**Programmable line-following robot, sold as a kit**

**Who and why**
- Schools and clubs want a small two-wheeled robot that pupils from 12 up build, program and repair.
- We sell to school suppliers, about 1,000 kits a year.
- School budgets are tight, so this is a cheap product.

**What it does**
- Follows a dark line 20 mm wide on a light floor, avoids obstacles or steers toward a light. The behaviour is chosen without a computer.
- Obeys a telephone's keypad tones, and commands from a computer.
- Carries a small keypad telephone of 100 g.

**Targets**
- Ready to run, fits a storage box 240 × 170 × 90 mm inside.
- At most 600 g with batteries, without the telephone.
- At least 0.4 m/s on the level with half-used batteries.
- Turns about within a circle of 320 mm.
- Climbs 1 in 20 and crosses joints 1 mm high, with the telephone.
- Runs for an hour's lesson on one set of common household batteries.
- Stays on its supports when a finger presses any switch.

**Must connect to**
- USB type B lead.
- 3.5 mm audio lead.
- 9 V adapter with 5.5 × 2.1 mm plug, for the electronics on the bench.

**Classroom use**
- Dry rooms, tables and smooth floors.
- Built with hand tools; pupils do no soldering or gluing.
- A burnt main chip can be changed in class.
- A reversed battery or a wheel held still does no lasting harm.
- Teachers can bolt on parts of their own.

**Design reasoning**

**What the floor and the pupils ask**

I start with the drive. At the limit the robot weighs 0.7 kg with its telephone, or 6.9 N. On a slope of 1 in 20, with 0.02 for rolling, it needs 6.9 × 0.07 = 0.48 N of push. The rest is handling: fingers on switches, wrong leads, and hands leaning on it. For the last I take 50 N midway between the supports.

The turning circle settles the layout. A steered front axle is the obvious rival to two separately driven wheels. With 112 mm between the axles and 45° of lock, its outer front sensors sweep a circle of about 415 mm, and it needs a steering actuator as well. Two driven wheels and a ball caster spin about the middle of the axle. The farthest sensor tip is 138 mm from there, so the circle is 277 mm.

**Wheels and motors**

I buy the common plastic gearmotor, 48:1, 150 rpm at 4.5 V. On half-used cells it gets 3.9 V, so about 130 rpm. With a 74 mm tyre that is 130/60 × π × 0.074 = 0.50 m/s. The slope asks 0.48 × 0.037 / 2 = 0.009 N m of each wheel, against 0.015 rated and 0.04 at stall.

A 60 mm wheel would reach 0.41 m/s before losses, but it lowers everything by 7 mm, and the cells in their holders hang only 6.7 mm above the floor.

The motor's own bearings carry the wheel. The wheel's middle stands 10.3 mm outside the gear case, and a long inner hub takes most of the shaft's 9 mm. The wheel is a push fit on the flats, with a centre screw.

Each motor bolts to a folded steel angle, 1.5 mm thick. Two tabs drop into holes in the base plate and set the axle square, so a pupil needs no gauge. At 2,000 wheels a year I accept an injection mould, because the shaft socket has to grip by 0.06 mm every time. The tyres are pressed in natural rubber.

**Two batteries, placed as ballast**

The motor driver's supply has to stay above its 5 V logic. Five AAA cells at 1.25 V, less 0.36 A × 1.6 ohm, leave 5.7 V. Four cells would leave 4.4 V. Even with five, both motors at stall draw 1.1 A and would leave 4.5 V, so the robot's program has to start them gently, under 0.78 A. A second, equal set feeds the logic, so a stalling motor can't pull the controller's supply down. The holders are alike, so swapped leads do no harm.

A single cell turned round among the five would be charged backwards and might leak. So each plus contact lies between two ribs, which stand 0.6 mm ahead of it and 4.2 mm apart. A cell's plus tip, at least 0.8 mm long and at most 3.8 mm across, reaches the contact, and its flat end stops at the ribs. Holders with such ribs may cost a mould of our own.

A hard start decides where the cells go. Cells and holders weigh about 141 g. Under the nose, 70 mm ahead of the axle, they bring the centre of mass to an estimated 28 mm ahead. Under the axle, the same cells would leave it only 8 mm ahead. The motors lift the nose with up to 2 × 40 = 80 N mm, and the weight holds it down with 4.9 × 28 = 137 N mm, but with only 4.9 × 8 = 39 N mm if the cells are under the axle.

The power switch needs up to 2.5 N. At the rear of the control board, 52.5 mm behind the axle, it would lift the nose at 4.9 × 28 / 52.5 = 2.6 N, which is a thin margin. Without cells the robot weighs 3.8 N, with its centre of mass about 15 mm ahead, and 1.1 N would tip it. So the power switch stands 2.6 mm ahead of the axle and the reset button on the axle line, where a press can't lift the nose.

**Plate below, deck above**

The base plate is 3 mm acrylic, laser cut, 201.5 × 147 mm. At 1,000 a year a cut sheet needs no tooling, and acrylic needs no coating. Aluminium of the same thickness would add about 100 g and use up the whole mass limit. The 50 N hand on the 112 mm span gives 50 × 112 / 4 = 1,400 N mm, and about 8 MPa across the spare holes there; over the narrow waist between the tyres the same hand gives about 9 MPa. Holes and corners may treble that locally, to 27 MPa, against about 70 MPa that breaks acrylic. The plate sags about 1.7 mm. A 2 mm plate would sag 5.6 mm, most of the 6.7 mm under the cells.

Acrylic crazes under hard screws, so every head and nut that bears on it has an 8 mm washer. At 0.15 N m, about 250 N, that is 6 MPa, and about 9 MPa under the spacers. Liquid thread locker would craze it too, so nylon patches and lock nuts hold the threads.

The control board is 72 mm wide, and the motors leave less than 59 mm between them. Ahead of the motors it would take the telephone's place. So it goes on a deck over the drives: 1 mm aluminium, folded and powder coated, on four bought 25 mm pillars. The deck's underside is then 49.9 mm above the floor, and the motors' steel angles reach 48.7 mm. Pillars of 20 mm would be too short.

The telephone lies across the nose, in the 51 mm between sensor board and tyres. Ten spare 4.2 mm holes in the plate take an elastic cord for it, or a teacher's own parts.

**Seeing and deciding**

The sensor board is a segment of a circle with its optical parts along the arc. Three infrared pairs look ahead, three look down from 10 mm above the floor, and three light cells look outward. A four-way switch picks the behaviour, and three trimmers set the thresholds.

The controller, motor driver, tone decoder and comparator all sit in sockets. Resettable fuses guard both batteries, the adapter and USB, and transistors or diodes block a reversed battery. One more fuse lies under the motor driver, whose heat helps it open when both motors stall.

**Leads, building and service**

The motor leads loop over the nose from the terminals, run back under the deck and are tied to the plate. The battery leads pass down through an 8 mm hole and are tied beneath. Ties keep a pull off the soldered and crimped ends. One five-core cable joins the boards.

The shop solders the boards and motor leads and presses in the nuts. The pupil fits caster and holders, then the drives on the open plate, ties, wheels and pillars. The deck comes straight down over the drives, and the boards go on last. Cells clip in from below. To reach the motors, the control board comes off first, because the deck's screws are under it. The screws need cross, slotted and hexagon drivers and the nuts a 5.5 mm spanner, which is one more thing for a teacher to keep.

**Check against the brief**

- **Box:** met. 210 × 147 mm, and about 78 mm high over the sensor cable's loop.
- **Mass:** met. The specification carries 440 g. My sum is 78 plate + 25 deck + 86 drives + 40 wheels + 22 caster + 62 boards + 73 small parts + 115 cells = 501 g, and I use that for loads.
- **Speed:** met by calculation, 0.50 m/s before the small loss to rolling.
- **Turning circle:** met, 277 mm.
- **Slope:** to be tested. It asks 0.009 N m of the 0.015 rated, but the ball's rubbing in its cup comes on top.
- **1 mm joints:** to be tested. With the telephone the caster carries about 1.8 N and needs 1.2 N of push to climb. The wheels give 2 × 0.04 / 0.037 = 2.2 N at stall on new cells. The caster's cup clears the floor by 3.3 mm.
- **An hour's running:** to be tested. At 0.36 A I expect about an hour and a half from the motor cells.
- **Finger on a switch:** met by calculation, with or without cells. The power switch, the reset button and the motor switch stand on the axle line or just ahead of it. The mode switch reaches 16 mm outside the line from tyre to caster. Without cells the weight acts 45 mm inside that line, so it takes 3.8 × 45 / 16 = 11 N to tip the robot there.
- **Line, obstacles and light:** to be tested. The line channels are 39 and 28 mm apart, so a 20 mm line can lie unseen between two of them. The robot's program, still to be shown, must remember which side saw it last.
- **Telephone:** partly met. There is room for one up to about 50 mm wide, and the kit's bag needs half a metre of 3 mm elastic cord, not in the model yet, to tie it down through the spare holes. A wider one can foul the tyres, so I must ask the buyer which telephones are meant.
- **Tones, USB, audio and adapter:** the audio and adapter sockets meet the brief. The USB socket has only a place in the model, and must be drawn as a type B. Obeying tones and a computer is to be tested. On the adapter the regulator may reach 80 °C, an estimate still to be tested.
- **Hand tools, spare holes, chip change:** met.
- **Reversed battery:** met by calculation. The circuit blocks a holder whose leads are swapped at the terminal. A single cell turned round among the five stops at the ribs, 0.6 mm short of the plus contact, and no current flows.
- **Held wheels:** not met. With only one motor stalled the fuse may stay closed and the driver runs very hot, within reach of fingers. The middle of the reset button is only 7 mm from the driver's corner, and the motor switch is beside it too, so a finger on either can touch it. Vented guards that come off with a screwdriver must keep fingers off the driver and the regulator. Where they can be screwed down among the lamps, switches and headers has to be worked out, and the heat under them and in a stalled motor has to be tested.
- **Cost:** not costed. Parts, moulds and shop work must be priced before release.

Two weak spots stay open. The pin headers are unkeyed, and a programmer's plug set on the wrong six-way row can harm the controller, so these rows need keyed shrouds that differ. And acrylic is brittle: a fall from a table may crack the plate, so drops have to show whether it needs a tougher sheet.

The model that follows doesn't yet have the guards, and they hold up release.

design.py (build123d, millimetres) builds the pieces and their assembly, and ends with product, the parts list, where each made piece names the folder of its shop programs. Its other words: bodies: what moves as one, the first standing still; joins: how the copies of a body hold; joints: a tree, each at 0 in the pose drawn; holds_by: the pair that keeps a setting, or hand, or load; couples: gears, screws, belts and cables; rolls: how it runs on the floor; cables: drawn only; order: each copy with the way it comes from, and how far; show: about six seconds of the product at work; along: threaded on before the wire is fixed; in_place: wound, tied or threaded where it sits; yearly: how many are made in a year; spec: the ratings, loads, sizes and flows of such a product; drives: what moves each axis; tools: tool points with their payload. Part 1 of 2:

FILE: design.py
"""A two-wheeled line follower kit. The nose points to -x, the robot's left side is -y."""
import math

from build123d import *


UP = (Align.CENTER, Align.CENTER, Align.MIN)
DOWN = (Align.CENTER, Align.CENTER, Align.MAX)
SIDES = {"left": -1, "right": 1}

# Fasteners
M3_HOLE = 3.4
CLINCH_HOLE = 4.2  # for M3 self-clinching nuts
NUT_H, LOCK_NUT_H = 2.4, 4
WASHER_D, WASHER_T = 8, 0.5  # captive on every head and nut that bears on the acrylic
WASHER_NUT_H = WASHER_T + NUT_H
SPACER_D, CASTER_SPACER, SENSOR_SPACER = 7, 4, 5
PILLAR_M, PILLAR_L, PILLAR_AF, PILLAR_DEPTH = 3, 25, 5.5, 8  # hexagon standoffs between plate and deck
TIE_W, TIE_T, TIE_SPAN = 2.5, 1, 9  # a cable tie through two holes of the plate
MOTOR_WIRE, BATTERY_WIRE, SENSOR_CABLE = 1.6, 1.3, 2.6

# Wheel and tyre
TYRE_D, TYRE_W, TYRE_EDGE = 74, 9, 1.2
TYRE_BORE = 64  # moulded under the rim's size, so that it grips
AXLE_Z = TYRE_D / 2
TRACK = 117
RIM_D, RIM_BORE, RIM_W = 65.2, 61.8, 8
BEAD_H, BEAD_W = 0.4, 2  # bites into the tyre and keeps it on the rim
WEB_T, WHEEL_FILLET = 1.5, 0.4
WEB_SWELL = 1.2  # the spokes thicken toward the hub on their inner side
DRAFT = 1
SPOKES = 6
WINDOW_APEX, WINDOW_FROM, WINDOW_ANGLE, WINDOW_NOSE = 1.2, 8.2, 24.5, 1.3
HUB_D, HUB_OUT = 12, 4
LAND_D, LAND_H = 23, 0.15
BOSS_D, BOSS_IN = 9.6, 8.5
RECESS_D, RECESS_Z = 5.7, 2.4
WHEEL_SCREW_HOLE = 2.4
SOCKET_GRIP = 0.06  # a push fit on the shaft, round it and across its flats
PIP_D, PIP_R, PIP_DEPTH, PIPS = 1.8, 10.2, 0.8, 3
PAD_D, PAD_R = 3.5, 11  # a seat for an ejector pin at the root of each spoke, on the inner side
WHEEL_TURN = {"left": -95, "right": 68}

# Base plate
PLATE_T, PLATE_TOP = 3, 22
PLATE_Z = PLATE_TOP - PLATE_T
NOSE_X, NOSE_HALF = -129.5, 65.5
BARB_X, BARB_HALF = -88.5, 73.5
BAY_FRONT, BAY_REAR, BAY_HALF = -38.5, 43, 50
FIN_ROOT, FIN_X, TAIL_X = 64.5, 62, 72
SPARE_D, SPARE_PITCH = 4.2, 12.7
NOSE_HOLES_X, NOSE_HOLES_Y = -64.3, 58.5
WAIST_HOLES_X, WAIST_HOLES_Y = -28.8, 37.4
LEAD_HOLE, LEAD_HOLE_D = (4, 0), 8  # for the batteries' leads
UPPER_TIES, LOWER_TIE = [(30, s * 20.3) for s in (-1, 1)], (-8, 0)  # they take a pull off the leads' ends
TIE_HOLES = [(x, y + s * TIE_SPAN / 2) for x, y in (*UPPER_TIES, LOWER_TIE) for s in (-1, 1)]

# Deck
DECK_T, DECK_BEND = 1, 1  # the corner is round
DECK_FRONT, DECK_REAR, DECK_HALF = -18, 58, 50
DECK_H = WASHER_NUT_H + PILLAR_L + DECK_T
DECK_TOP = PLATE_TOP + DECK_H
LEGS = [(DECK_FRONT, -8), (36, DECK_REAR)]
RELIEF_W, RELIEF_L = 1, 2.6  # slits beside the legs
PILLARS = [(x, s * y) for x, y in ((-7, 19.5), (45.5, 12)) for s in (-1, 1)]  # their screws' heads lie between the control board's pins
CLINCH_EDGE = 4.8  # the least that a clinch nut's middle keeps from the sheet's edge
POSTS_X = (DECK_FRONT + CLINCH_EDGE, DECK_REAR - CLINCH_EDGE)
CORNER_HOLES = [(x, -42) for x in POSTS_X]  # on the right the board's posts stand in their stead
LEG_HOLE_D, LEG_HOLE_X, LEG_HOLES_Z = 2.7, 52.3, (8, 21)

# Gearmotor of the straight "BO" or "TT" pattern; its output is the z axis and its motor lies at -x
CASE_FRONT, CASE_BACK, CASE_W, CASE_T, CASE_WALL = 11.3, -26.3, 22.5, 18.8, 1.2
CASE_MID = CASE_T / 2
NECK_END, NECK_T = -35, 17.2
LUG_X, HOOK_X = 14.3, -31.5
SHAFT_D, SHAFT_FLAT, SHAFT_OUT, STUB_D = 5.4, 3.7, 9, 4
MOUNT_X, MOUNT_PITCH = 20.5, 17.5
PIN_X, PIN_D, PEG_D = -11, 2, 4
CASE_SCREWS = [(-23.4, s * 5.2) for s in (-1, 1)]
CAN_D, CAN_FLAT, CAN_END, CAP_END, MOTOR_END = 20.2, 15.1, -46.5, -50.5, -52.4
TAG_X, TAG_Y, TAG_OUT = -48.5, 6, 0.8
MODULE = 0.5
PINION_TEETH, CROWN_TEETH = 8, 24
STAGES = [(9, 35), (16, 28), (13, 31)]  # teeth, driver and driven, from the crown gear to the output: 48.7 to 1 in all
MOTOR_FACE = 48.2  # the gear case's outer face, from the robot's middle
MOTOR_SEAT = MOTOR_FACE - CASE_T

# Motor clamp
CLAMP_T, CLAMP_BEND, CLAMP_L, CLAMP_H = 1.5, 1.5, 34, 26.7
CLAMP_FOOT, CLAMP_FOOT_L, CLAMP_CORNER = 13.5, 26, 2
CLAMP_RELIEF = 3.5  # height of the slits between foot and tabs
TAB_W, TAB_H, TAB_LEAD, TAB_HOLE = 2.4, 2.5, 0.5, 3  # a tab at each end sets the axle square; across its corners it has 0.17 of play in the plate's hole
TAB_PITCH = CLAMP_L - TAB_W
CLAMP_AXIS = AXLE_Z - PLATE_TOP
CLAMP_NUT_PITCH, CLAMP_NUT_Y = 15, 8.5
PEG_HOLE = 4.5
CLAMP_HOLES = [(MOUNT_X + k * CLAMP_NUT_PITCH / 2, s * (MOTOR_SEAT + CLAMP_NUT_Y)) for s in (-1, 1) for k in (-1, 1)]
TAB_HOLES = [(MOUNT_X + k * TAB_PITCH / 2, s * (MOTOR_SEAT - CLAMP_T / 2)) for s in (-1, 1) for k in (-1, 1)]

# Ball caster
CASTER_X, CASTER_PITCH, CASTER_EAR_T, CASTER_CUP = -112, 30, 1.2, 21
BALL_D = 12.7
CASTER_H = PLATE_Z - CASTER_SPACER
CASTER_HOLES = [(CASTER_X, s * CASTER_PITCH / 2) for s in (-1, 1)]

# Batteries: two like trays of five AAA cells (IEC R03), the left for the logic and the right for the motors
FLOOR_T = 2
CELL_D, CELL_L, CELL_BAY, CELL_PITCH, CELLS = 10.3, 44.3, 10.8, 11.5, 5
TRAY_L, TRAY_W, TRAY_H, TRAY_END = 51, 59, 12, 1.5  # the cells lie along its length, across the robot
TRAY_X, TRAY_GAP = -70.5, 0.5  # under the nose, where their weight keeps the caster down at a start
TRAY_Y = (TRAY_L + TRAY_GAP) / 2
TRAY_SCREWS = [(s * 18, 24.3) for s in (-1, 1)]  # in the foremost bay
CONTACT_T, CONTACT_W, CONTACT_H = 0.4, 8, 7
RIB_T, RIB_W, RIB_GAP = 1, 1.6, 4.2  # a pair before each plus contact lets a cell's tip through, but not its flat end
OUTLET_D, OUTLET_X, OUTLET_Z = 1.4, 23.3, -2.8  # an insulated lead leaves at each rear corner: plus at +x, minus at -x
HOLDER_HOLES = [(TRAY_X - y, s * TRAY_Y + x) for s in SIDES.values() for x, y in TRAY_SCREWS]

# Both boards
BOARD_T, BOARD_HOLE, PITCH, DIP_ROWS = 1.6, 3.2, 2.54, 7.62
TAIL = BOARD_T + 1.3  # a clipped lead, below the board's top
RESISTOR_PITCH = 3.05

# Control board; its origin lies on its middle line, over the axle
CONTROL_Y, POST_H = 5, 3
CONTROL_Z = DECK_TOP + POST_H
CONTROL_FRONT, CONTROL_SHOULDER, CONTROL_REAR, CONTROL_HALF, CONTROL_CORNER = -28, -19.5, 57.5, 36, 4
CONTROL_NOSE_HALF, CONTROL_SLANT_HALF = 7.5, 27
CONTROL_HOLES = [(x, s * 32) for x in POSTS_X for s in (-1, 1)]
TERMINAL_ROW, TERMINAL_SLANT, TERMINAL_PITCH = (-16.2, 18.5), 23.5, 5
TERMINAL_FRONT, TERMINAL_BACK, TERMINAL_H, TERMINAL_WIRE_Z = 4, 3.6, 10, 3.4

# Sensor board; its origin lies midway between its two screws
SENSOR_X = -105
SENSOR_Z = PLATE_TOP + SENSOR_SPACER
SENSOR_FRONT, SENSOR_END, SENSOR_REAR, SENSOR_HALF = -19.6, 6.4, 16.7, 60
SENSOR_HOLES = [(0, s * 33.2) for s in (-1, 1)]
EYE_CENTRE, EYE_R = 62.6, 78.3  # the arc on which the optical parts stand
EYE_ANGLES = {  # left, middle and right channel
    "Obstacle emitter": (-32.5, -8.3, 32.5), "Obstacle receiver": (-37.5, -3.6, 37.5),
    "Line emitter": (-24, 5.8, 24), "Line receiver": (-19.3, 1.1, 19.3), "Light cell": (-42, 10.3, 42)}
LEAD_D, LEAD_BEND = 0.5, 1.5
AHEAD_RISE, AHEAD_OUT = 3.3, 9
DOWN_RISE, DOWN_OUT, DOWN_KNEE, DOWN_DROP = 2, 12.4, 0.6, 9.6  # formed from a stock lead 25.4 long, which slopes down to its knee
LIGHT_OUT = 11.5

# Parts on the boards
SOCKET_H, CHIP_Z, CHIP_H, CHIP_W = 3.6, 4.2, 3.3, 6.4
TRIMMER_L, TRIMMER_W, TRIMMER_H, TRIMMER_SCREW = 9.5, 4.8, 10, (3.4, 1.1)
HEADER_H, HEADER_OUT, HEADER_PIN, PLUG_H = 2.5, 6, 0.64, 8
SWITCH_W, SWITCH_H, SWITCH_TOP, SWITCH_TRAVEL = 8.5, 8.2, 13.5, 2.5
BUTTON_W, BUTTON_H, BUTTON_TOP = 6, 3.5, 8
PHONE_L, PHONE_W, PHONE_H = 11, 11.6, 6  # takes a 3.5 mm stereo plug
BARREL_L, BARREL_W, BARREL_H, BARREL_AXIS = 14, 9, 11, 6.5  # takes a 5.5 x 2.1 plug
DIP_SWITCH_END, DIP_SWITCH_W, DIP_SWITCH_H = 0.8, 9.8, 5.5
SLIDER_W, SLIDER_L, SLIDER_OUT, SLIDER_SUNK, SLIDER_THROW = 1.4, 1.6, 1.3, 1.2, 2.4
DIP_SWITCHES = {"Motor switch": (True, True), "Mode switch": (True, False, False, True)}  # which of their ways stand at "on"
CHIPS = {"Controller": 28, "Motor driver": 16, "Tone decoder": 18, "Comparator": 14}


def row(count, pitch, y=0):
    return [((k - (count - 1) / 2) * pitch, y) for k in range(count)]


def dip_pins(count):
    return row(count // 2, PITCH, -DIP_ROWS / 2) + row(count // 2, -PITCH, DIP_ROWS / 2)


EYE_PINS = [(0, -PITCH / 2), (0, PITCH / 2)]
# Each part that is a piece of its own: the board's hole for a pin, and its pins in the order of their numbers
PINS = {
    **{name: (0.8, dip_pins(count)) for name, count in CHIPS.items()},
    **{name: (0.8, dip_pins(2 * len(ways))) for name, ways in DIP_SWITCHES.items()},
    **{name: (0.8, EYE_PINS) for name in EYE_ANGLES},
    "Green lamp": (0.8, row(2, PITCH)), "Red lamp": (0.8, row(2, PITCH)), "Trimmer": (0.8, row(3, PITCH)),
    "Terminal": (1.3, row(2, TERMINAL_PITCH)), "Header": (1.1, row(5, PITCH)),
    "Power switch": (0.9, row(3, 2.5, -2.5) + row(3, 2.5, 2.5)), "Reset button": (1, row(2, 4.5, -3.25) + row(2, 4.5, 3.25)),
    "Phone jack": (1.2, [(-2.5, 0), (2.5, 4), (2.5, -4)]), "Power jack": (2.6, [(-6.5, 0), (-0.5, 0), (-3.5, BARREL_W / 2 + 0.2)])}


def terminal_place(side, outward):
    """One of the two blocks on a slanted edge, its mouths facing out."""
    slant, along = math.radians(TERMINAL_SLANT), outward * TERMINAL_PITCH
    return TERMINAL_ROW[0] + along * math.sin(slant), side * (TERMINAL_ROW[1] + along * math.cos(slant)), -90 - side * TERMINAL_SLANT


def eye_place(angle):
    return EYE_CENTRE - EYE_R * math.cos(math.radians(angle)), EYE_R * math.sin(math.radians(angle)), -angle


# Where the parts stand: reference: (piece, or None if the board's machine places it; x; y; angle)
CONTROL_PARTS = {
    "U1": ("Controller", 26.5, 6.3, 0), "U2": ("Motor driver", 13.3, 22.8, 0), "U3": ("Tone decoder", 14.2, -22.3, 0),
    "U4": (None, 41.3, 21.5, 0), "U5": (None, 40.6, -31, 180),
    "J1": ("Terminal", *terminal_place(-1, 1)), "BT1": ("Terminal", *terminal_place(-1, -1)),
    "J3": ("Terminal", *terminal_place(1, -1)), "J4": ("Terminal", *terminal_place(1, 1)),
    "J5": ("Header", -15.3, 0, 90), "J6": ("Phone jack", -23.2, 0, 0), "J7": ("Power jack", 54, -24, 0), "J8": (None, 52.5, 20.4, 0),
    "J9": (None, 36, 33.2, 90), "J10": (None, 18.9, -2.8, 90), "J11": (None, 15.9, 14.2, 90), "J12": (None, 36.4, 14.2, -90),
    "J13": (None, 54.5, 2.4, 0), "J14": (None, -6.6, -32.8, 90),
    "SW1": ("Power switch", -2.6, 1.3, 0), "SW2": ("Reset button", 0, 13.5, 0), "SW3": ("Motor switch", -3.6, 25, -90),
    "Y1": (None, 49.3, 3.3, 90), "Y2": (None, 19, -31.7, 0),
    "C1": (None, 0, -32, 90), "C2": (None, 5.8, -32, 90), "C3": (None, 48.3, 10.7, 0), "C4": (None, 48.3, -4.7, 0), "C5": (None, 31.5, -31.5, 90),
    "C6": (None, 47.8, 31.5, 90), "C7": (None, 34.8, -9.5, 90), "C8": (None, 35.3, 19.2, 90),
    **{f"D{k + 1}": ("Green lamp", 1.3 + x, 32, 0) for k, (x, _) in enumerate(row(4, 4.6))},
    **{f"D{k + 5}": ("Green lamp", 15.4 + x, -14.3, 0) for k, (x, _) in enumerate(row(5, 4.6))},
    "D10": ("Green lamp", 47.7, -32, 90), "D11": (None, 36.2, -20.6, 90),
    **{ref: (None, x + k * RESISTOR_PITCH, y, 90) for x, y, refs in (
        (-8.8, 14.2, ("R1", "R2")), (-8.8, 1.3, ("R4",)), (3.4, 1.3, ("R8",)), (-8.8, -11.6, ("R9", "R10", "D13", "D14")), (38.2, -8, ("R5", "R6", "R7")), (52.6, -10.5, ("D12", "R3")))
       for k, ref in enumerate(refs)},
    "R11": (None, 6.6, 6, 90), "R12": (None, -6.6, -24.5, 90), "R13": (None, 18, 32, 0),
    "R14": (None, 29.7, -20.6, 90), "R15": (None, 29.7 + RESISTOR_PITCH, -20.6, 90)}
CONTROL_UNDERSIDE = {"C9": (None, -1.5, -21, 90), "C10": (None, 8, -22.3, 90), "C11": (None, 4.5, -22.3, 90), "C12": (None, 25.3, 6.3, 90),
                     "C13": (None, 5, 22.8, 90), "C14": (None, 21.5, 22.8, 90), "C15": (None, 29, 6.3, 90), "C16": (None, 41.3, 27, 0),
                     "F1": (None, -10.3, -21.5, 90), "F2": (None, -14.2, -11.6, 0), "Q1": (None, -9.3, -11.6, 0), "Q2": (None, -4.8, -11.6, 0),
                     "R16": (None, -1.2, -11.6, 90), "F3": (None, 43.2, -23.5, 90), "F4": (None, *CONTROL_PARTS["U2"][1:]),
                     "F5": (None, 46.8, 24.5, 90), "Q3": (None, 42.5, 22.5, 0), "R17": (None, 39, 22.5, 90), "C17": (None, 18.4, 22.8, 90),
                     "U6": (None, 50.1, 15.3, 90)}  # chip capacitors, fuses, the rails' switches and the USB socket's TVS array
SENSOR_PARTS = {
    "U1": ("Comparator", 1.6, -18.6, 90), "J1": ("Header", 11.8, -17.2, -90), "SW1": ("Mode switch", 6.5, 19.4, 90),
    "RV1": ("Trimmer", 11, -57, 0), "RV2": ("Trimmer", -9, -1.2, -90), "RV3": ("Trimmer", 11, 57, 0),
    **{f"{letter}{first + k}": (name, *eye_place(angle)) for (name, angles), (letter, first) in zip(EYE_ANGLES.items(), (("D", 1), ("D", 4), ("D", 7), ("D", 10), ("R", 13)))
       for k, angle in enumerate(angles)},
    "D13": ("Red lamp", 8, -50.5, 0), "D14": ("Red lamp", -8.6, 7.8, 0), "D15": ("Red lamp", 8, 50.5, 0),
    **{f"D{k + 16}": ("Green lamp", -1.3, 18.7 + y, 0) for k, (y, _) in enumerate(row(3, 4.3))},
    **{f"R{first + k}": (None, 9.5, s * (40.2 + y), s * 45) for s, first in ((-1, 1), (1, 7)) for k, (y, _) in enumerate(row(3, 4.4))},
    **{ref: (None, 3.8, 1.5 + y, 0) for ref, (y, _) in zip(("R4", "R10", "R5", "R6", "R11", "R12"), row(6, RESISTOR_PITCH))}}
SENSOR_UNDERSIDE = {"C1": (None, 1.6, -18.6, 0), "D19": (None, 12, -53.3, 180), "D20": (None, -8, 13, 90), "D21": (None, 12, 53.3, 180),
                    "R16": (None, 7, -46.3, 0), "R17": (None, -11, 14, 90), "R18": (None, 7, 46.3, 0),
                    "D22": (None, 2.2, -42, 90), "D23": (None, -11, -8, 90), "D24": (None, 2.2, 42, -90),
                    "D25": (None, -7, -26, 90), "D26": (None, -12.2, 2.5, 90), "D27": (None, -7, 26, -90),
                    **{f"R{19 + k}": (None, 8.6, y - 14.7, 0) for k, (y, _) in enumerate(row(3, -PITCH))}}


def pin_places(parts):
    """Every pin of the parts that are pieces of their own: x, y and its hole."""
    return [(*tuple((Location((x, y), angle) * Pos(pin)).position)[:2], PINS[name][0]) for name, x, y, angle in parts.values() if name for pin in PINS[name][1]]


# ---------------------------------------------------------------- made pieces

def make_base_plate():
    edge = [(BARB_X, BARB_HALF), (BARB_X, NOSE_HALF), (BAY_FRONT, NOSE_HALF), (BAY_FRONT, BAY_HALF), (BAY_REAR, BAY_HALF), (BAY_REAR, FIN_ROOT), (FIN_X, BARB_HALF)]
    with BuildPart() as plate:
        with BuildSketch() as outline:
            with BuildLine():
                for s in (-1, 1):
                    Polyline(*[(x, s * y) for x, y in edge])
                ThreePointArc((BARB_X, -BARB_HALF), (NOSE_X, 0), (BARB_X, BARB_HALF))
                ThreePointArc((FIN_X, -BARB_HALF), (TAIL_X, 0), (FIN_X, BARB_HALF))
            make_face()
            fillet([v for v in outline.vertices() if abs(abs(v.Y) - BAY_HALF) < 0.01], 1.5)
            fillet([v for v in outline.vertices() if abs(v.Y) > FIN_ROOT - 0.01], 0.5)
        extrude(amount=PLATE_T)
        with Locations((NOSE_HOLES_X, 0)):
            with GridLocations(SPARE_PITCH, 2 * NOSE_HOLES_Y, 3, 2):
                Hole(SPARE_D / 2)
        with Locations((WAIST_HOLES_X, -WAIST_HOLES_Y), (WAIST_HOLES_X, WAIST_HOLES_Y)):
            with GridLocations(0, SPARE_PITCH, 1, 2):
                Hole(SPARE_D / 2)
        with Locations(*PILLARS, *CLAMP_HOLES, *CASTER_HOLES, *HOLDER_HOLES, *TIE_HOLES, *[(SENSOR_X + x, y) for x, y in SENSOR_HOLES]):
            Hole(M3_HOLE / 2)
        with Locations(*TAB_HOLES):
            Hole(TAB_HOLE / 2)
        with Locations(LEAD_HOLE):
            Hole(LEAD_HOLE_D / 2)
    return plate.part


def make_deck():
    """A bridge of sheet on four straight legs, which come down outside the drives; z = 0 is the plate that they stand on."""
    with BuildPart() as deck:
        with BuildSketch(Plane.YZ.offset(DECK_FRONT)):
            RectangleRounded(2 * DECK_HALF, 2 * DECK_H, DECK_BEND + DECK_T)
            RectangleRounded(2 * (DECK_HALF - DECK_T), 2 * (DECK_H - DECK_T), DECK_BEND, mode=Mode.SUBTRACT)
            Rectangle(2 * DECK_HALF, DECK_H, align=(Align.CENTER, Align.MIN), mode=Mode.INTERSECT)
        extrude(amount=DECK_REAR - DECK_FRONT)
        start, end = LEGS[0][1], LEGS[1][0]
        with Locations(((start + end) / 2, 0, 0)):
            Box(end - start, 2 * DECK_HALF, DECK_H, align=UP, mode=Mode.SUBTRACT)  # the sides are open at the axle
        with BuildSketch(Plane.XY.offset(DECK_H)):
            with Locations(((start + end) / 2, 0)):
                Rectangle(end - start, 2 * DECK_HALF)
                with GridLocations(end - start - RELIEF_W, 2 * DECK_HALF, 2, 2):
                    Rectangle(RELIEF_W, 2 * RELIEF_L, mode=Mode.SUBTRACT)
        extrude(amount=-DECK_T)
        with Locations(*[(x, y, DECK_H) for x, y in CORNER_HOLES + PILLARS]):
            Hole(M3_HOLE / 2, 2 * DECK_T)
        with Locations(*[(x, CONTROL_Y + y, DECK_H) for x, y in CONTROL_HOLES]):
            Hole(CLINCH_HOLE / 2, 2 * DECK_T)
        with Locations(*[Location((LEG_HOLE_X, 0, z), (90, 0, 0)) for z in LEG_HOLES_Z]):
            Hole(LEG_HOLE_D / 2)
    return deck.part


def make_motor_clamp():
    """An angle whose foot lies under the gear case; the case seats on y = 0. It is symmetric, so one serves both sides."""
    with BuildPart() as clamp:
        with BuildSketch(Plane.YZ) as section:
            Polygon((-CLAMP_T, 0), (CLAMP_FOOT, 0), (CLAMP_FOOT, CLAMP_T), (0, CLAMP_T), (0, CLAMP_H), (-CLAMP_T, CLAMP_H), align=None)
            fillet(section.vertices().sort_by_distance((0, CLAMP_T))[0], CLAMP_BEND)
            fillet(section.vertices().sort_by_distance((-CLAMP_T, 0))[0], CLAMP_BEND + CLAMP_T)
        extrude(amount=CLAMP_FOOT_L / 2, both=True)
        fillet(clamp.edges().filter_by(Axis.Z).group_by(Axis.Y)[-1], CLAMP_CORNER)
        with BuildSketch(Plane.XZ) as upright:  # it runs on past the foot, and down into the plate
            with Locations((0, -TAB_H)):
                Rectangle(CLAMP_L, TAB_H + CLAMP_H, align=(Align.CENTER, Align.MIN))
                Rectangle(CLAMP_L - 2 * TAB_W, TAB_H + CLAMP_RELIEF, align=(Align.CENTER, Align.MIN), mode=Mode.SUBTRACT)
            fillet(upright.vertices().group_by(Axis.Y)[-1], CLAMP_CORNER)
            chamfer(upright.vertices().group_by(Axis.Y)[0], TAB_LEAD)
        extrude(amount=CLAMP_T)
        with Locations(Location((0, 0, CLAMP_AXIS), (90, 0, 0))):
            with GridLocations(0, MOUNT_PITCH, 1, 2):
                Hole(M3_HOLE / 2, 2 * CLAMP_T)
            with GridLocations(2 * (MOUNT_X + PIN_X), 0, 2, 1):
                Hole(PEG_HOLE / 2, 2 * CLAMP_T)
        with Locations((0, CLAMP_NUT_Y, CLAMP_T)):
            with GridLocations(CLAMP_NUT_PITCH, 0, 2, 1):
                Hole(CLINCH_HOLE / 2, 2 * CLAMP_T)
    return clamp.part


def make_wheel():
    """z = 0 is the middle of the web, where the mould parts; +z is outboard."""
    lean, web, rim = math.tan(math.radians(DRAFT)), WEB_T / 2, RIM_W / 2
    floor = MOTOR_FACE + SHAFT_OUT - TRACK / 2  # the shaft's end stops here
    half_rim = [(RIM_BORE / 2, web), (RIM_BORE / 2 + lean * (rim - web), rim), (RIM_D / 2 - lean * rim, rim), (RIM_D / 2, BEAD_W / 2), (RIM_D / 2 + BEAD_H, BEAD_W / 2 - BEAD_H)]
    with BuildPart() as wheel:
        with BuildSketch(Plane.XZ) as section:
            Polygon((0, -BOSS_IN), (BOSS_D / 2 - lean * BOSS_IN, -BOSS_IN), (BOSS_D / 2, -web - WEB_SWELL), *[(r, -z) for r, z in half_rim], *half_rim[::-1],
                    (LAND_D / 2 + LAND_H, web), (LAND_D / 2, web + LAND_H), (HUB_D / 2, web + LAND_H), (HUB_D / 2 - lean * HUB_OUT, HUB_OUT),
                    (RECESS_D / 2 + lean * HUB_OUT, HUB_OUT), (RECESS_D / 2, RECESS_Z), (0, RECESS_Z), align=None)
            roots = (BOSS_D / 2, HUB_D / 2, RECESS_D / 2, RIM_BORE / 2)
            fillet([v for v in section.vertices() if v.X > 1 and (abs(v.Y) > HUB_OUT - 0.01 or any(abs(v.X - r) < 0.01 for r in roots))], WHEEL_FILLET)
        revolve(axis=Axis.Z)
        with BuildSketch() as window:
            spread = math.tan(math.radians(WINDOW_ANGLE / 2))
            Polygon(*[(r, s * spread * (r - WINDOW_APEX)) for r, s in ((WINDOW_FROM, -1), (RIM_D, -1), (RIM_D, 1), (WINDOW_FROM, 1))], align=None)
            fillet(window.vertices().group_by(Axis.X)[0], WINDOW_NOSE)
            Circle((RIM_BORE - WHEEL_FILLET) / 2, mode=Mode.INTERSECT)
        opening = extrude(amount=rim, both=True, mode=Mode.PRIVATE)
        with PolarLocations(0, SPOKES):
            add(opening, mode=Mode.SUBTRACT)
        with PolarLocations(PAD_R, SPOKES, start_angle=180 / SPOKES):
            Cylinder(PAD_D / 2, web + WEB_SWELL, align=DOWN)
        with Locations((0, 0, web + LAND_H)):
            with PolarLocations(PIP_R, PIPS, start_angle=180 / SPOKES):
                Cylinder(PIP_D / 2, PIP_DEPTH, align=DOWN, mode=Mode.SUBTRACT)
        with BuildSketch(Plane.XY.offset(floor)):  # socket for the 5.4 x 3.7 shaft of a BO or TT gearmotor; it grips, so it has no draft
            Circle((SHAFT_D - SOCKET_GRIP) / 2)
            Rectangle(SHAFT_FLAT - SOCKET_GRIP, 2 * SHAFT_D, mode=Mode.INTERSECT)
        extrude(amount=-BOSS_IN, mode=Mode.SUBTRACT)
        chamfer(wheel.faces().filter_by(Plane.XY).sort_by(Axis.Z)[0].inner_wires()[0].edges(), 0.4)
        Hole(WHEEL_SCREW_HOLE / 2)
    return wheel.part


def make_tyre():
    with BuildPart() as tyre:
        with BuildSketch(Plane.XZ) as section:
            with Locations(((TYRE_D + TYRE_BORE) / 4, 0)):
                Rectangle((TYRE_D - TYRE_BORE) / 2, TYRE_W)
            fillet(section.vertices().group_by(Axis.X)[-1], TYRE_EDGE)
            fillet(section.vertices().group_by(Axis.X)[0], 0.5)
        revolve(axis=Axis.Z)
    return tyre.part


def control_outline():
    half = [(CONTROL_FRONT, CONTROL_NOSE_HALF), (CONTROL_SHOULDER, CONTROL_SLANT_HALF), (CONTROL_SHOULDER, CONTROL_HALF), (CONTROL_REAR, CONTROL_HALF)]
    with BuildSketch() as outline:
        Polygon(*[(x, -y) for x, y in half], *half[::-1], align=None)
        fillet([v for v in outline.vertices() if abs(v.Y) > CONTROL_HALF - 0.01], CONTROL_CORNER)
    return outline.sketch


def sensor_outline():
    with BuildSketch() as outline:
        with BuildLine():
            Polyline((SENSOR_END, -SENSOR_HALF), (SENSOR_REAR, -SENSOR_HALF), (SENSOR_REAR, SENSOR_HALF), (SENSOR_END, SENSOR_HALF))
            ThreePointArc((SENSOR_END, SENSOR_HALF), (SENSOR_FRONT, 0), (SENSOR_END, -SENSOR_HALF))
        make_face()
    return outline.sketch


def bare_board(outline, holes, parts):
    with BuildPart() as board:
        extrude(outline, amount=BOARD_T)
        with Locations(*holes):
            Hole(BOARD_HOLE / 2)
        pins = pin_places(parts)
        for size in sorted({d for _, _, d in pins}):
            with Locations(*[(x, y) for x, y, d in pins if d == size]):
                Hole(size / 2)
    return board.part


def make_control_board():
    return bare_board(control_outline(), CONTROL_HOLES, CONTROL_PARTS)


def make_sensor_board():
    return bare_board(sensor_outline(), SENSOR_HOLES, SENSOR_PARTS)


# ---------------------------------------------------------------- the bought gearmotor

def spur(teeth):
    """An involute gear of 20 degrees with a tooth on +x, thinned and topped for backlash."""
    pitch = MODULE * teeth / 2
    base, root, tip = pitch * math.cos(math.radians(20)), pitch - 1.25 * MODULE, pitch + 0.85 * MODULE
    involute = lambda r: math.tan(a := math.acos(min(base / r, 1))) - a
    half = lambda r: (math.pi * MODULE / 2 - 0.12) / (2 * pitch) + involute(pitch) - involute(r)
    point = lambda r, k, s: (r * math.cos(a := 2 * math.pi * k / teeth + s * half(r)), r * math.sin(a))
    start = base if base > root + 0.1 else root
    with BuildSketch() as gear:
        with BuildLine():
            for k in range(teeth):
                for s in (-1, 1):
                    ThreePointArc(point(start, k, s), point(pitch, k, s), point(tip, k, s))
                    if start > root:
                        Line(point(root, k, s), point(start, k, s))
                Line(point(tip, k, -1), point(tip, k, 1))
                Line(point(root, k, 1), point(root, k + 1, -1))
        make_face()
    return gear.sketch


def can_section(x, less=0.0):
    with BuildSketch(Plane.YZ.offset(x)) as section:
        with Locations((0, CASE_MID)):
            Circle(CAN_D / 2 - less)
            Rectangle(CAN_D + 1, CAN_FLAT - 2 * less, mode=Mode.INTERSECT)
    return section.sketch


def on_motor_axis(x):
    return Location((x, 0, CASE_MID), (0, -90, 0))  # its z points to the motor's rear


def gear_case(keep):
    """One half of the split case."""
    middle, length = (CASE_FRONT + CASE_BACK) / 2, CASE_FRONT - CASE_BACK
    with BuildPart() as case:
        for wall, mode in ((0, Mode.ADD), (CASE_WALL, Mode.SUBTRACT)):
            with BuildSketch(Plane.XY.offset(wall)) as plan:
                with Locations((middle, 0)):
                    Rectangle(length - 2 * wall, CASE_W - 2 * wall)
                fillet(plan.vertices().group_by(Axis.X)[-1], 5 - wall)
            extrude(amount=CASE_T - 2 * wall, mode=mode)
        with BuildSketch(Plane.YZ.offset(CASE_BACK)):  # neck round the motor
            with Locations((0, CASE_MID)):
                Circle(CASE_W / 2 - 0.1)
                Rectangle(CASE_W, NECK_T, mode=Mode.INTERSECT)
        extrude(amount=NECK_END - CASE_BACK)
        with Locations((HOOK_X, 0, 0)):
            Box(2, 4, CASE_T, align=UP)  # hooks for the strap
        extrude(can_section(CASE_BACK), amount=NECK_END - CASE_BACK, mode=Mode.SUBTRACT)
        with BuildSketch(Plane.XY.offset(CASE_MID)):  # front lug
            with Locations((LUG_X - 1.5, 0)):
                Rectangle(3.2, 5.4)
            with Locations((LUG_X, 0)):
                Circle(2.7)
                Circle(1.5, mode=Mode.SUBTRACT)
        extrude(amount=-2.5)
        with Locations((PIN_X, 0, 0)):
            Cylinder(PEG_D / 2, 2, align=DOWN)  # locating peg
        with Locations((PIN_X, 0, CASE_MID)):
            Cylinder(PIN_D / 2, CASE_T - 0.8, mode=Mode.SUBTRACT)
        with Locations(*[(-MOUNT_X, s * MOUNT_PITCH / 2) for s in (-1, 1)]):
            Cylinder(2.4, CASE_T, align=UP)
            Hole(1.55)
        with Locations(*[(x, y, CASE_T) for x, y in CASE_SCREWS]):
            Cylinder(1.9, CASE_T, align=DOWN)
            CounterBoreHole(0.9, 1.6, 1.4, CASE_T - 4)
        with Locations(on_motor_axis(CASE_BACK + 2)):
            Cylinder(3.1, 2, align=UP, mode=Mode.SUBTRACT)
        with Locations((0, 0, CASE_T)):  # the shaft runs in the two walls
            CounterBoreHole(STUB_D / 2 + 0.05, SHAFT_D / 2 + 0.05, CASE_MID)
        split(bisect_by=Plane.XY.offset(CASE_MID), keep=keep)
    return case.part


def make_gear_case():
    return gear_case(Keep.BOTTOM)


def make_gear_cover():
    return gear_case(Keep.TOP)


def make_case_screws():
    with BuildPart() as screws:
        with Locations(*[(x, y, CASE_T - 1.4) for x, y in CASE_SCREWS]):
            Cylinder(1.5, 1.2, align=UP)
            Cylinder(0.9, 12, align=DOWN)
    return screws.part


def make_gear_pin():
    with BuildPart() as pin:
        with Locations((PIN_X, 0, CASE_MID)):
            Cylinder(PIN_D / 2, CASE_T - 0.8)
    return pin.part


def make_crown_gear():
    """On the pin: the crown that the pinion drives, over the first stage's small gear."""
    pitch = MODULE * CROWN_TEETH / 2
    with BuildPart() as gear:
        extrude(Pos(Z=CASE_WALL + 0.1) * spur(STAGES[0][0]), amount=4.3)
        with Locations((0, 0, 5.6)):
            Cylinder(pitch + 0.3, 1.15, align=UP)
            Cylinder(1.9, 2.6, align=UP)
        with BuildSketch(Plane.YZ.offset(pitch - 0.8)):
            with Locations((0, 6.75)):
                Trapezoid(0.85, 1, 73, align=(Align.CENTER, Align.MIN))
        tooth = extrude(amount=1, mode=Mode.PRIVATE)
        with PolarLocations(0, CROWN_TEETH):
            add(tooth)
        Hole(PIN_D / 2 + 0.05)
    return gear.part


def make_second_gear():
    """Runs free on the output shaft."""
    with BuildPart() as gear:
        with Locations((0, 0, CASE_WALL + 0.1)):
            Cylinder(3.2, 12.9, align=UP)
        extrude(Pos(Z=2.6) * spur(STAGES[0][1]), amount=2.5)
        extrude(Pos(Z=8.4) * spur(STAGES[1][0]), amount=5.7)
        Hole(STUB_D / 2 + 0.05)
    return gear.part


def make_third_gear():
    """On the pin, above the pinion."""
    with BuildPart() as gear:
        with Locations((0, 0, 8.3)):
            Cylinder(1.9, 4, align=UP)
        extrude(Pos(Z=12.2) * spur(STAGES[1][1]), amount=1.8)
        extrude(Pos(Z=14) * spur(STAGES[2][0]), amount=CASE_T - CASE_WALL - 14.1)
        Hole(PIN_D / 2 + 0.05)
    return gear.part


def make_output_gear():
    """The last gear and the flatted shaft are one moulding."""
    with BuildPart() as gear:
        Cylinder(STUB_D / 2, 14.3, align=UP)
        extrude(Pos(Z=14.3) * spur(STAGES[2][1]), amount=3)
        with Locations((0, 0, 17.3)):
            Cylinder(4, CASE_T - CASE_WALL - 17.4, align=UP)  # thrust collar
            Cylinder(SHAFT_D / 2, CASE_T - 16.8, align=UP)
        with BuildSketch(Plane.XY.offset(CASE_T)):
            Circle(SHAFT_D / 2)
            Rectangle(SHAFT_FLAT, 2 * SHAFT_D, mode=Mode.INTERSECT)
        extrude(amount=SHAFT_OUT)
        chamfer(gear.faces().sort_by(Axis.Z)[-1].edges(), 0.3)
        with Locations((0, 0, CASE_T + SHAFT_OUT)):
            Hole(0.85, SHAFT_OUT)  # for the wheel's screw
    return gear.part


def make_motor_can():
    with BuildPart() as can:
        extrude(can_section(CASE_BACK), amount=CAN_END - CASE_BACK)
        extrude(can_section(CASE_BACK - 0.5, 0.5), amount=CAN_END - CASE_BACK, mode=Mode.SUBTRACT)
        with Locations(on_motor_axis(CASE_BACK)):
            Cylinder(3.1, 1.7, align=DOWN)  # front bush
            Hole(1.03, 3)
    return can.part


def make_motor_magnets():
    with BuildPart() as magnets:
        extrude(can_section(CASE_BACK - 3, 0.5), amount=-12)
        with Locations(on_motor_axis(CASE_BACK)):
            Cylinder(6.7, 20, align=UP, mode=Mode.SUBTRACT)
            Box(CAN_D, 7, 20, align=UP, mode=Mode.SUBTRACT)
    return magnets.part


def make_motor_brushes():
    """Two leaves on the commutator, each running out to its solder tag."""
    with BuildPart() as brushes:
        with BuildSketch(Plane.YZ.offset(TAG_X)):
            with Locations((2.47, 5)):
                Rectangle(0.4, 6, align=(Align.CENTER, Align.MIN))
                Rectangle(TAG_Y - 2.47, 0.4, align=(Align.MIN, Align.MIN))
            with Locations((TAG_Y, -TAG_OUT)):
                Rectangle(0.4, 5.4 + TAG_OUT, align=(Align.CENTER, Align.MIN))
            mirror(about=Plane.YZ)
        extrude(amount=1, both=True)
    return brushes.part


def make_motor_cap():
    with BuildPart() as cap:
        extrude(can_section(CAN_END), amount=CAP_END - CAN_END)
        extrude(can_section(CAN_END, 1), amount=CAP_END - CAN_END + 1, mode=Mode.SUBTRACT)
        with Locations(on_motor_axis(CAP_END)):
            Cylinder(5, CAP_END - MOTOR_END, align=UP)  # rear bush
            Hole(1.03, 3)
        with Locations(*[(TAG_X, s * TAG_Y, 0) for s in (-1, 1)]):
            Box(2, 0.4, 5, align=UP, mode=Mode.SUBTRACT)
    return cap.part


def make_motor_strap():
    with BuildPart() as strap:
        with Locations((HOOK_X + 3, 0, CASE_MID)):
            Box(HOOK_X + 3.6 - MOTOR_END, 8, NECK_T + 1.2, align=(Align.MAX, Align.CENTER, Align.CENTER))
            Box(HOOK_X + 3 - MOTOR_END, 8, NECK_T, align=(Align.MAX, Align.CENTER, Align.CENTER), mode=Mode.SUBTRACT)
        with Locations((HOOK_X, 0, 0)):
            Box(2, 4.2, CASE_T, align=UP, mode=Mode.SUBTRACT)
    return strap.part


def make_motor_rotor():
    """Shaft, three wound poles and commutator; z = 0 is the can's front face, +z the motor's rear."""
    length = CASE_BACK - CAP_END
    with BuildPart() as rotor:
        with Locations((0, 0, -11)):
            Cylinder(1, length + 12.5, align=UP)
        with Locations((0, 0, 0.6)):
            Cylinder(1.8, length - 1.7, align=UP)
        with BuildSketch(Plane.XY.offset(4.5)):
            Circle(6.3)
            Circle(5.3, mode=Mode.SUBTRACT)
            with PolarLocations(6, 3, start_angle=60):
                Rectangle(3, 2, mode=Mode.SUBTRACT)
            with PolarLocations(3.3, 3):
                Rectangle(4.6, 2)
        extrude(amount=9)
        with Locations((0, 0, 3)):
            with PolarLocations(3.3, 3):
                Box(2.6, 4.6, 12, align=UP)  # windings
        with Locations((0, 0, length - 6.1)):
            Cylinder(2.25, 5, align=UP)  # commutator
    return rotor.part


def make_motor_pinion():
    with BuildPart() as pinion:
        extrude(Pos(Z=-11) * spur(PINION_TEETH), amount=4)
        Hole(1, 11)
    return pinion.part


# ---------------------------------------------------------------- caster and batteries

def make_caster_cup():
    """z = 0 is the back of its flange; the ball looks down."""
    centre = BALL_D / 2 - CASTER_H
    with BuildPart() as cup:
        with BuildSketch():
            SlotCenterToCenter(CASTER_PITCH, 8, rotation=90)
            Circle(CASTER_CUP / 2 + 0.5)
        extrude(amount=-CASTER_EAR_T)
        with BuildSketch(Plane.XZ):
            with BuildLine():
                Polyline((CASTER_CUP / 2, -CASTER_EAR_T), (0, -CASTER_EAR_T), (0, centre - 3), (BALL_D / 2 + 0.3, centre - 3))
                RadiusArc((BALL_D / 2 + 0.3, centre - 3), (CASTER_CUP / 2, -CASTER_EAR_T), -15)
            make_face()
        revolve(axis=Axis.Z)
        with Locations((0, 0, centre)):
            Sphere(BALL_D / 2 + 0.05, mode=Mode.SUBTRACT)
        with GridLocations(0, CASTER_PITCH, 1, 2):
            Hole(M3_HOLE / 2)
    return cup.part


def make_caster_ball():
    with BuildPart() as ball:
        Sphere(BALL_D / 2)
    return ball.part


CELL_ROWS = [(y, -1 if k % 2 else 1) for k, (y, _) in enumerate(row(CELLS, CELL_PITCH))]  # each cell's place, and the way its plus end points
CELL_Z = -FLOOR_T - CELL_D / 2
TRAY_WALL = TRAY_L / 2 - TRAY_END
CELL_TIP = TRAY_WALL - 0.8  # where a cell's plus end touches
OUTLETS = [Location((s * OUTLET_X, 0.6 - TRAY_W / 2, OUTLET_Z), (-90, 0, 0)) for s in (-1, 1)]  # where each lead is crimped, inside the wall


def make_cell_tray():
    """It hangs under the plate, open downward; z = 0 is its back."""
    with BuildPart() as tray:
        Box(TRAY_L, TRAY_W, TRAY_H, align=DOWN)
        fillet(tray.edges().filter_by(Axis.Z), 1)
        with BuildSketch(Plane.YZ):  # each bay closes a little over its cell
            with Locations(*[(y, CELL_Z) for y, _ in CELL_ROWS]):
                Circle(CELL_BAY / 2)
                Rectangle(CELL_BAY, CELL_D / 2, align=(Align.CENTER, Align.MIN))
                Rectangle(CELL_D - 0.7, TRAY_H, align=(Align.CENTER, Align.MAX))
            with Locations((0, -FLOOR_T)):
                Rectangle(TRAY_W, TRAY_H, align=(Align.CENTER, Align.MAX), mode=Mode.INTERSECT)
        extrude(amount=TRAY_WALL, both=True, mode=Mode.SUBTRACT)
        with Locations(*[(s * (TRAY_WALL - CONTACT_T / 2), 0, -FLOOR_T) for s in (-1, 1)]):
            Box(CONTACT_T, (CELLS - 1) * CELL_PITCH + CELL_BAY, TRAY_H, align=DOWN, mode=Mode.SUBTRACT)  # slots for the contacts
        with Locations(*[(way * (TRAY_WALL - CONTACT_T - RIB_T / 2), y + s * (RIB_GAP + RIB_W) / 2, -FLOOR_T) for y, way in CELL_ROWS for s in (-1, 1)]):
            Box(RIB_T, RIB_W, TRAY_H - FLOOR_T, align=DOWN)  # ribs that stop a cell turned round
        with Locations(*OUTLETS):
            Hole(OUTLET_D / 2, 2)
        with Locations((0, 0, CELL_Z)):
            Box(TRAY_L / 2, TRAY_W, TRAY_H, align=DOWN, mode=Mode.SUBTRACT)  # room for fingers
        with Locations(*[Location((x, y, -FLOOR_T), (180, 0, 0)) for x, y in TRAY_SCREWS]):
            CounterSinkHole(1.6, 3.36, FLOOR_T, 90)
    return tray.part


def make_cell_contacts():
    """Plates link the cells in series, and a strip takes each end of the chain to its lead."""
    free = TRAY_WALL + CELL_TIP - CELL_L + 0.3  # each spring is drawn a little into its cell
    seat = TRAY_WALL - CONTACT_T / 2
    with BuildPart() as contacts:
        for y, way in CELL_ROWS:
            with Locations(Location((way * TRAY_WALL, y, CELL_Z), (0, -90 * way, 0))):
                Box(CONTACT_H, CONTACT_W, CONTACT_T, align=UP)
                Cylinder(1.6, 0.8, align=UP)
            with Locations(Location((-way * TRAY_WALL, y, CELL_Z), (0, 90 * way, 0))):
                Box(CONTACT_H, CONTACT_W, CONTACT_T, align=UP)
                Cone(3.3, 2.2, free, align=UP)  # conical spring
                Cone(2.7, 1.6, free, align=UP, mode=Mode.SUBTRACT)
        with Locations(*[(-way * seat, y + CELL_PITCH / 2, CELL_Z) for y, way in CELL_ROWS[:-1]]):
            Box(CONTACT_T, CELL_PITCH - CONTACT_W, CONTACT_H)
        for x, (y, _) in ((seat, CELL_ROWS[0]), (-seat, CELL_ROWS[-1])):
            with Locations((x, y, OUTLET_Z)):
                Box(CONTACT_T, y + TRAY_W / 2 - 1.2, 0.8, align=(Align.CENTER, Align.MAX, Align.CENTER))
                Box(CONTACT_T, 2, 2, align=DOWN)
        with Locations(*OUTLETS):
            Cylinder(OUTLET_D / 2, 2, align=UP)  # crimp barrels
    return contacts.part


def make_cell():
    with BuildPart() as cell:
        Cylinder(CELL_D / 2, CELL_L - 1.2, align=UP)
        chamfer(cell.edges().filter_by(GeomType.CIRCLE), 0.4)
        Cylinder(1.85, CELL_L, align=UP)
    return cell.part


# ---------------------------------------------------------------- bought parts on the boards; z = 0 is the board's top

def make_socket(count):
    length = count / 2 * PITCH
    with BuildPart() as socket:
        Box(length, 10, SOCKET_H, align=UP)
        with Locations((0, 0, 1.2)):
            Box(length - 3, 4.4, SOCKET_H, align=UP, mode=Mode.SUBTRACT)
        with Locations((-length / 2, 0)):
            Hole(1)  # marks pin 1
        with Locations(*dip_pins(count)):
            Box(0.5, 0.3, TAIL, align=DOWN)
        with Locations(*[(x, y, SOCKET_H) for x, y in dip_pins(count)]):
            Box(0.5, 0.26, 2.8, align=DOWN, mode=Mode.SUBTRACT)  # the contact pinches a 0.3 leg
    return socket.part


def make_chip(count):
    length = count / 2 * PITCH - 0.7
    with BuildPart() as chip:
        with Locations((0, 0, CHIP_Z)):
            Box(length, CHIP_W, CHIP_H, align=UP)
        chamfer(chip.faces().sort_by(Axis.Z)[-1].edges(), 0.3)
        with Locations((-length / 2, 0, CHIP_Z + CHIP_H)):
            Hole(1, 0.7)  # marks pin 1
        with Locations((3.5 - length / 2, 0, CHIP_Z + CHIP_H), (length / 2 - 3.5, 0, CHIP_Z + CHIP_H)):
            Hole(1, 0.1)
    return chip.part


def make_legs(count):
    shoulder = CHIP_Z + CHIP_H / 2
    with BuildPart() as legs:
        with Locations(*[(x, y, SOCKET_H) for x, y in dip_pins(count)]):
            Box(0.5, 0.3, 2.6, align=DOWN)
            Box(1.4, 0.3, shoulder - SOCKET_H, align=UP)
        reach = (DIP_ROWS + 0.3 - CHIP_W) / 2
        with Locations(*[(x, math.copysign(CHIP_W + reach, y) / 2, shoulder) for x, y in dip_pins(count)]):
            Box(1.4, reach, 0.3, align=UP)
    return legs.part


def make_lamp():
    """A 3 mm LED."""
    with BuildPart() as lamp:
        Cylinder(1.5, 5.6, align=UP)
        fillet(lamp.edges().sort_by(Axis.Z)[-1], 1.4)
        Cylinder(1.9, 1.2, align=UP)
        with Locations(*PINS["Green lamp"][1]):
            Box(LEAD_D, LEAD_D, TAIL, align=DOWN)
    return lamp.part


def make_lens():
    """The 5 mm body of an infrared emitter or receiver, its flange on z = 0."""
    with BuildPart() as lens:
        Cylinder(2.5, 6.1, align=UP)
        with Locations((0, 0, 6.1)):
            Sphere(2.5, arc_size1=0, align=UP)
        Cylinder(2.9, 1, align=UP)
    return lens.part


def make_light_cell():
    with BuildPart() as cell:
        with BuildSketch():
            Circle(2.6)
            Rectangle(4.3, 6, mode=Mode.INTERSECT)
        extrude(amount=2.2)
        fillet(cell.faces().sort_by(Axis.Z)[-1].edges(), 0.4)
    return cell.part


def bent_lead(*way):
    """A lead that rises through the board and is bent along the given points (x, z)."""
    with BuildPart() as lead:
        with BuildLine():
            FilletPolyline((0, 0, -TAIL), *[(x, 0, z) for x, z in way], radius=LEAD_BEND)
        with BuildSketch(Plane.XY.offset(-TAIL)):
            Circle(LEAD_D / 2)
        sweep()
    return lead.part


def make_obstacle_lead():
    return bent_lead((0, AHEAD_RISE), (-AHEAD_OUT, AHEAD_RISE))


def make_line_lead():
    return bent_lead((0, DOWN_RISE), (-DOWN_OUT, -DOWN_KNEE), (-DOWN_OUT, -DOWN_DROP))


def make_light_lead():
    return bent_lead((0, AHEAD_RISE), (-LIGHT_OUT, AHEAD_RISE))


def make_trimmer():
    with BuildPart() as trimmer:
        Box(TRIMMER_L, TRIMMER_W, TRIMMER_H, align=UP)
        Box(TRIMMER_L - 1.6, TRIMMER_W, 0.4, align=UP, mode=Mode.SUBTRACT)
        with Locations(*[(x, y, 0.4) for x, y in PINS["Trimmer"][1]]):
            Cylinder(LEAD_D / 2, TAIL + 0.4, align=DOWN)
        with Locations((*TRIMMER_SCREW, TRIMMER_H)):
            Hole(0.7, 5)
    return trimmer.part


def make_trimmer_screw():
    with BuildPart() as screw:
        with Locations((*TRIMMER_SCREW, TRIMMER_H)):
            Cylinder(1.1, 1.5, align=UP)
            Cylinder(0.7, 5, align=DOWN)
        with Locations((*TRIMMER_SCREW, TRIMMER_H + 1.5)):
            Box(0.5, 3, 0.7, rotation=(0, 0, 20), align=DOWN, mode=Mode.SUBTRACT)
    return screw.part


def make_terminal():
    """Two poles along x; the wires enter from -y."""
    with BuildPart() as block:
        with BuildSketch(Plane.YZ):
            Polygon((-TERMINAL_FRONT, 0), (TERMINAL_BACK, 0), (TERMINAL_BACK, 6.6), (2.4, 7), (2.2, TERMINAL_H), (-2.8, TERMINAL_H), (-TERMINAL_FRONT, 6.4), align=None)
        extrude(amount=TERMINAL_PITCH - 0.03, both=True)
        with Locations((TERMINAL_PITCH, 2.7, 0)):
            Box(0.9, 0.9, 6.4, align=UP)  # a rib that keys into the next block
        with Locations((-TERMINAL_PITCH, 2.7, 0)):
            Box(1, 1, TERMINAL_H, align=UP, mode=Mode.SUBTRACT)  # its groove
        with Locations(*PINS["Terminal"][1]):
            with Locations((0, -TERMINAL_FRONT, 1.2)):
                Box(3.8, TERMINAL_FRONT + 2.2, 4.8, align=(Align.CENTER, Align.MIN, Align.MIN), mode=Mode.SUBTRACT)
            with Locations((0, 0, TERMINAL_H)):
                CounterBoreHole(0.5, 1.9, 5)
    return block.part


def make_terminal_clamps():
    with BuildPart() as clamps:
        with Locations(*PINS["Terminal"][1]):
            with Locations((0, 0, 1.2)):
                Box(3.8, 4.4, 4.8, align=UP)
                Cylinder(0.5, TAIL + 1.2, align=DOWN)
            with Locations((0, 0, TERMINAL_WIRE_Z)):
                Box(2.6, 6, 2.8, mode=Mode.SUBTRACT)
            with Locations((0, 0, 6)):
                Cylinder(1.25, 1.4, align=UP)
            with Locations((0, 0, 7.4)):
                Cylinder(1.8, 1.6, align=UP)  # the screw's head
            with Locations((0, 0, 9)):
                Box(2.8, 0.6, 0.9, rotation=(0, 0, 30), align=DOWN, mode=Mode.SUBTRACT)
                Box(0.6, 2.8, 0.9, rotation=(0, 0, 30), align=DOWN, mode=Mode.SUBTRACT)
    return clamps.part


def make_header_pin():
    with BuildPart() as pin:
        with Locations((0, 0, -TAIL)):
            Box(HEADER_PIN, HEADER_PIN, TAIL + HEADER_H + HEADER_OUT, align=UP)
        chamfer(pin.faces().sort_by(Axis.Z)[-1].edges(), 0.15)
    return pin.part


def make_header():
    with BuildPart() as bar:
        with BuildSketch():
            Rectangle(5 * PITCH, PITCH)
            with GridLocations(PITCH, PITCH, 4, 2):
                Rectangle(0.6, 0.6, rotation=45, mode=Mode.SUBTRACT)
            with Locations(*PINS["Header"][1]):
                Rectangle(HEADER_PIN, HEADER_PIN, mode=Mode.SUBTRACT)
        extrude(amount=HEADER_H)
    return bar.part

def make_plug():
    """An end of the kit's sensor cable."""
    with BuildPart() as plug:
        with Locations((0, 0, HEADER_H)):
            Box(5 * PITCH, PITCH, PLUG_H, align=UP)
        with Locations((-2 * PITCH, -PITCH / 2, HEADER_H)):
            Box(0.8, 1, PLUG_H, align=UP)  # a rib marks pin 1; the headers are bare
        with Locations(*[(x, y, HEADER_H) for x, y in PINS["Header"][1]]):
            Box(HEADER_PIN, HEADER_PIN - 0.04, HEADER_OUT + 0.5, align=UP, mode=Mode.SUBTRACT)  # each contact pinches its pin
    return plug.part


def make_dip_switch(ways):
    """Its ways stand along x, and slide toward +y to close."""
    length = len(ways) * PITCH + 2 * DIP_SWITCH_END
    with BuildPart() as body:
        Box(length, DIP_SWITCH_W, DIP_SWITCH_H, align=UP)
        with Locations((0, 0, DIP_SWITCH_H)):
            with GridLocations(PITCH, 0, len(ways), 1):
                Box(SLIDER_W + 0.1, SLIDER_L + SLIDER_THROW, SLIDER_SUNK, align=DOWN, mode=Mode.SUBTRACT)
            with GridLocations(length, 0, 2, 1):
                Box(1.2, 3.4, 3.5, align=DOWN, mode=Mode.SUBTRACT)  # where the cover clips over its base
        with Locations(*dip_pins(2 * len(ways))):
            Box(0.6, 0.3, TAIL, align=DOWN)
    return body.part


def make_dip_sliders(ways):
    with BuildPart() as sliders:
        with Locations(*[(x, (on - 0.5) * SLIDER_THROW, DIP_SWITCH_H - SLIDER_SUNK) for (x, _), on in zip(row(len(ways), PITCH), ways)]):
            Box(SLIDER_W, SLIDER_L, SLIDER_SUNK + SLIDER_OUT, align=UP)
        fillet(sliders.edges().filter_by(Axis.X).group_by(Axis.Z)[-1], 0.4)
    return sliders.part


def make_power_switch():
    with BuildPart() as body:
        Box(SWITCH_W, SWITCH_W, SWITCH_H, align=UP)
        chamfer(body.faces().sort_by(Axis.Z)[-1].edges(), 0.3)
        with GridLocations(6, SWITCH_W, 2, 2):
            Box(2.5, 0.8, 2.5, align=UP, mode=Mode.SUBTRACT)  # where the housing clips over its base
        with Locations((0, 0, SWITCH_H)):
            Box(3.8, 3.2, 2, mode=Mode.SUBTRACT)
        with Locations((0, 0, SWITCH_H - 0.7)):
            Box(4.8, 4.2, SWITCH_TRAVEL + 1, align=DOWN, mode=Mode.SUBTRACT)
        with Locations(*PINS["Power switch"][1]):
            Box(0.6, 0.3, TAIL, align=DOWN)
    return body.part


def make_power_stem():
    with BuildPart() as stem:
        with Locations((0, 0, SWITCH_H - 1.7)):
            Box(3.6, 3, SWITCH_TOP - SWITCH_H + 1.7, align=UP)
            fillet(stem.faces().sort_by(Axis.Z)[-1].edges(), 0.6)
            Box(4.6, 4, 1, align=UP)
        with Locations((0, 0, SWITCH_H + 1.3)):
            with GridLocations(0, 3, 1, 2):
                Box(2, 1, 2, mode=Mode.SUBTRACT)
    return stem.part


def make_reset_button():
    with BuildPart() as body:
        Box(BUTTON_W, BUTTON_W, BUTTON_H - 0.3, align=UP)
        with GridLocations(4.4, 4.4, 2, 2):
            Cylinder(0.55, BUTTON_H + 0.4, align=UP)  # pegs that rivet the cover on
        with Locations(*[(x, y, 1.3) for x, y in PINS["Reset button"][1]]):
            Box(0.7, 0.6, TAIL + 1.3, align=DOWN)
    return body.part


def make_reset_cover():
    with BuildPart() as cover:
        with BuildSketch(Plane.XY.offset(BUTTON_H)):
            Rectangle(BUTTON_W, BUTTON_W)
            Circle(1.8, mode=Mode.SUBTRACT)
            with GridLocations(4.4, 4.4, 2, 2):
                Circle(0.55, mode=Mode.SUBTRACT)
        extrude(amount=-0.3)
    return cover.part


def make_reset_knob():
    with BuildPart() as knob:
        with Locations((0, 0, BUTTON_H - 0.3)):
            Cone(1.75, 1.5, BUTTON_TOP - BUTTON_H + 0.3, align=UP)
        fillet(knob.edges().sort_by(Axis.Z)[-1], 0.4)
    return knob.part


def make_phone_jack():
    """Its mouth faces -x."""
    with BuildPart() as jack:
        Box(PHONE_L, PHONE_W, PHONE_H, align=UP)
        with Locations((-PHONE_L / 2, 0, 0)):
            Box(2, PHONE_W - 3.6, PHONE_H, align=UP)
        with Locations(Location((-PHONE_L / 2, 0, PHONE_H / 2), (0, -90, 0))):
            Cylinder(2.9, 3, align=UP)
            Hole(1.8, PHONE_L - 1)
        with Locations((-4.3, 0, PHONE_H)):
            Box(2.2, 4.6, 0.8, align=DOWN, mode=Mode.SUBTRACT)  # window over the sleeve contact
        with Locations(*[(3, y, PHONE_H) for y in (-2.5, 2.5, 4.6)]):
            Hole(0.4, 0.6)
    return jack.part


def make_phone_contacts():
    with BuildPart() as contacts:
        with Locations(Location((-PHONE_L / 2 - 3, 0, PHONE_H / 2), (0, -90, 0))):
            Cylinder(2.9, 1, align=UP)
            Hole(1.8, 2)
        with Locations((-4.3, 0, PHONE_H - 0.8)):
            Box(2.2, 4.6, 0.5, align=UP)
        with Locations(*PINS["Phone jack"][1]):
            Box(0.9, 0.3, TAIL, align=DOWN)
    return contacts.part


def make_power_jack():
    """Its mouth faces +x."""
    with BuildPart() as jack:
        with BuildSketch(Plane.YZ.offset(0.3 - BARREL_L / 2)):
            Rectangle(BARREL_W, BARREL_AXIS, align=(Align.CENTER, Align.MIN))
            with Locations((0, BARREL_AXIS)):
                Circle(4.1)
        extrude(amount=BARREL_L - 1)
        with Locations((BARREL_L / 2, 0, 0)):
            Box(3.5, BARREL_W, BARREL_H, align=(Align.MAX, Align.CENTER, Align.MIN))
        fillet(jack.edges().filter_by(Axis.X).group_by(Axis.Z)[-1], 0.6)
        with Locations(Location((BARREL_L / 2, 0, BARREL_AXIS), (0, 90, 0))):
            CounterBoreHole(1, 3.2, 10)
        with Locations((0, -BARREL_W / 2, 0)):
            Box(3, 1.2, 4, align=UP, mode=Mode.SUBTRACT)
    return jack.part
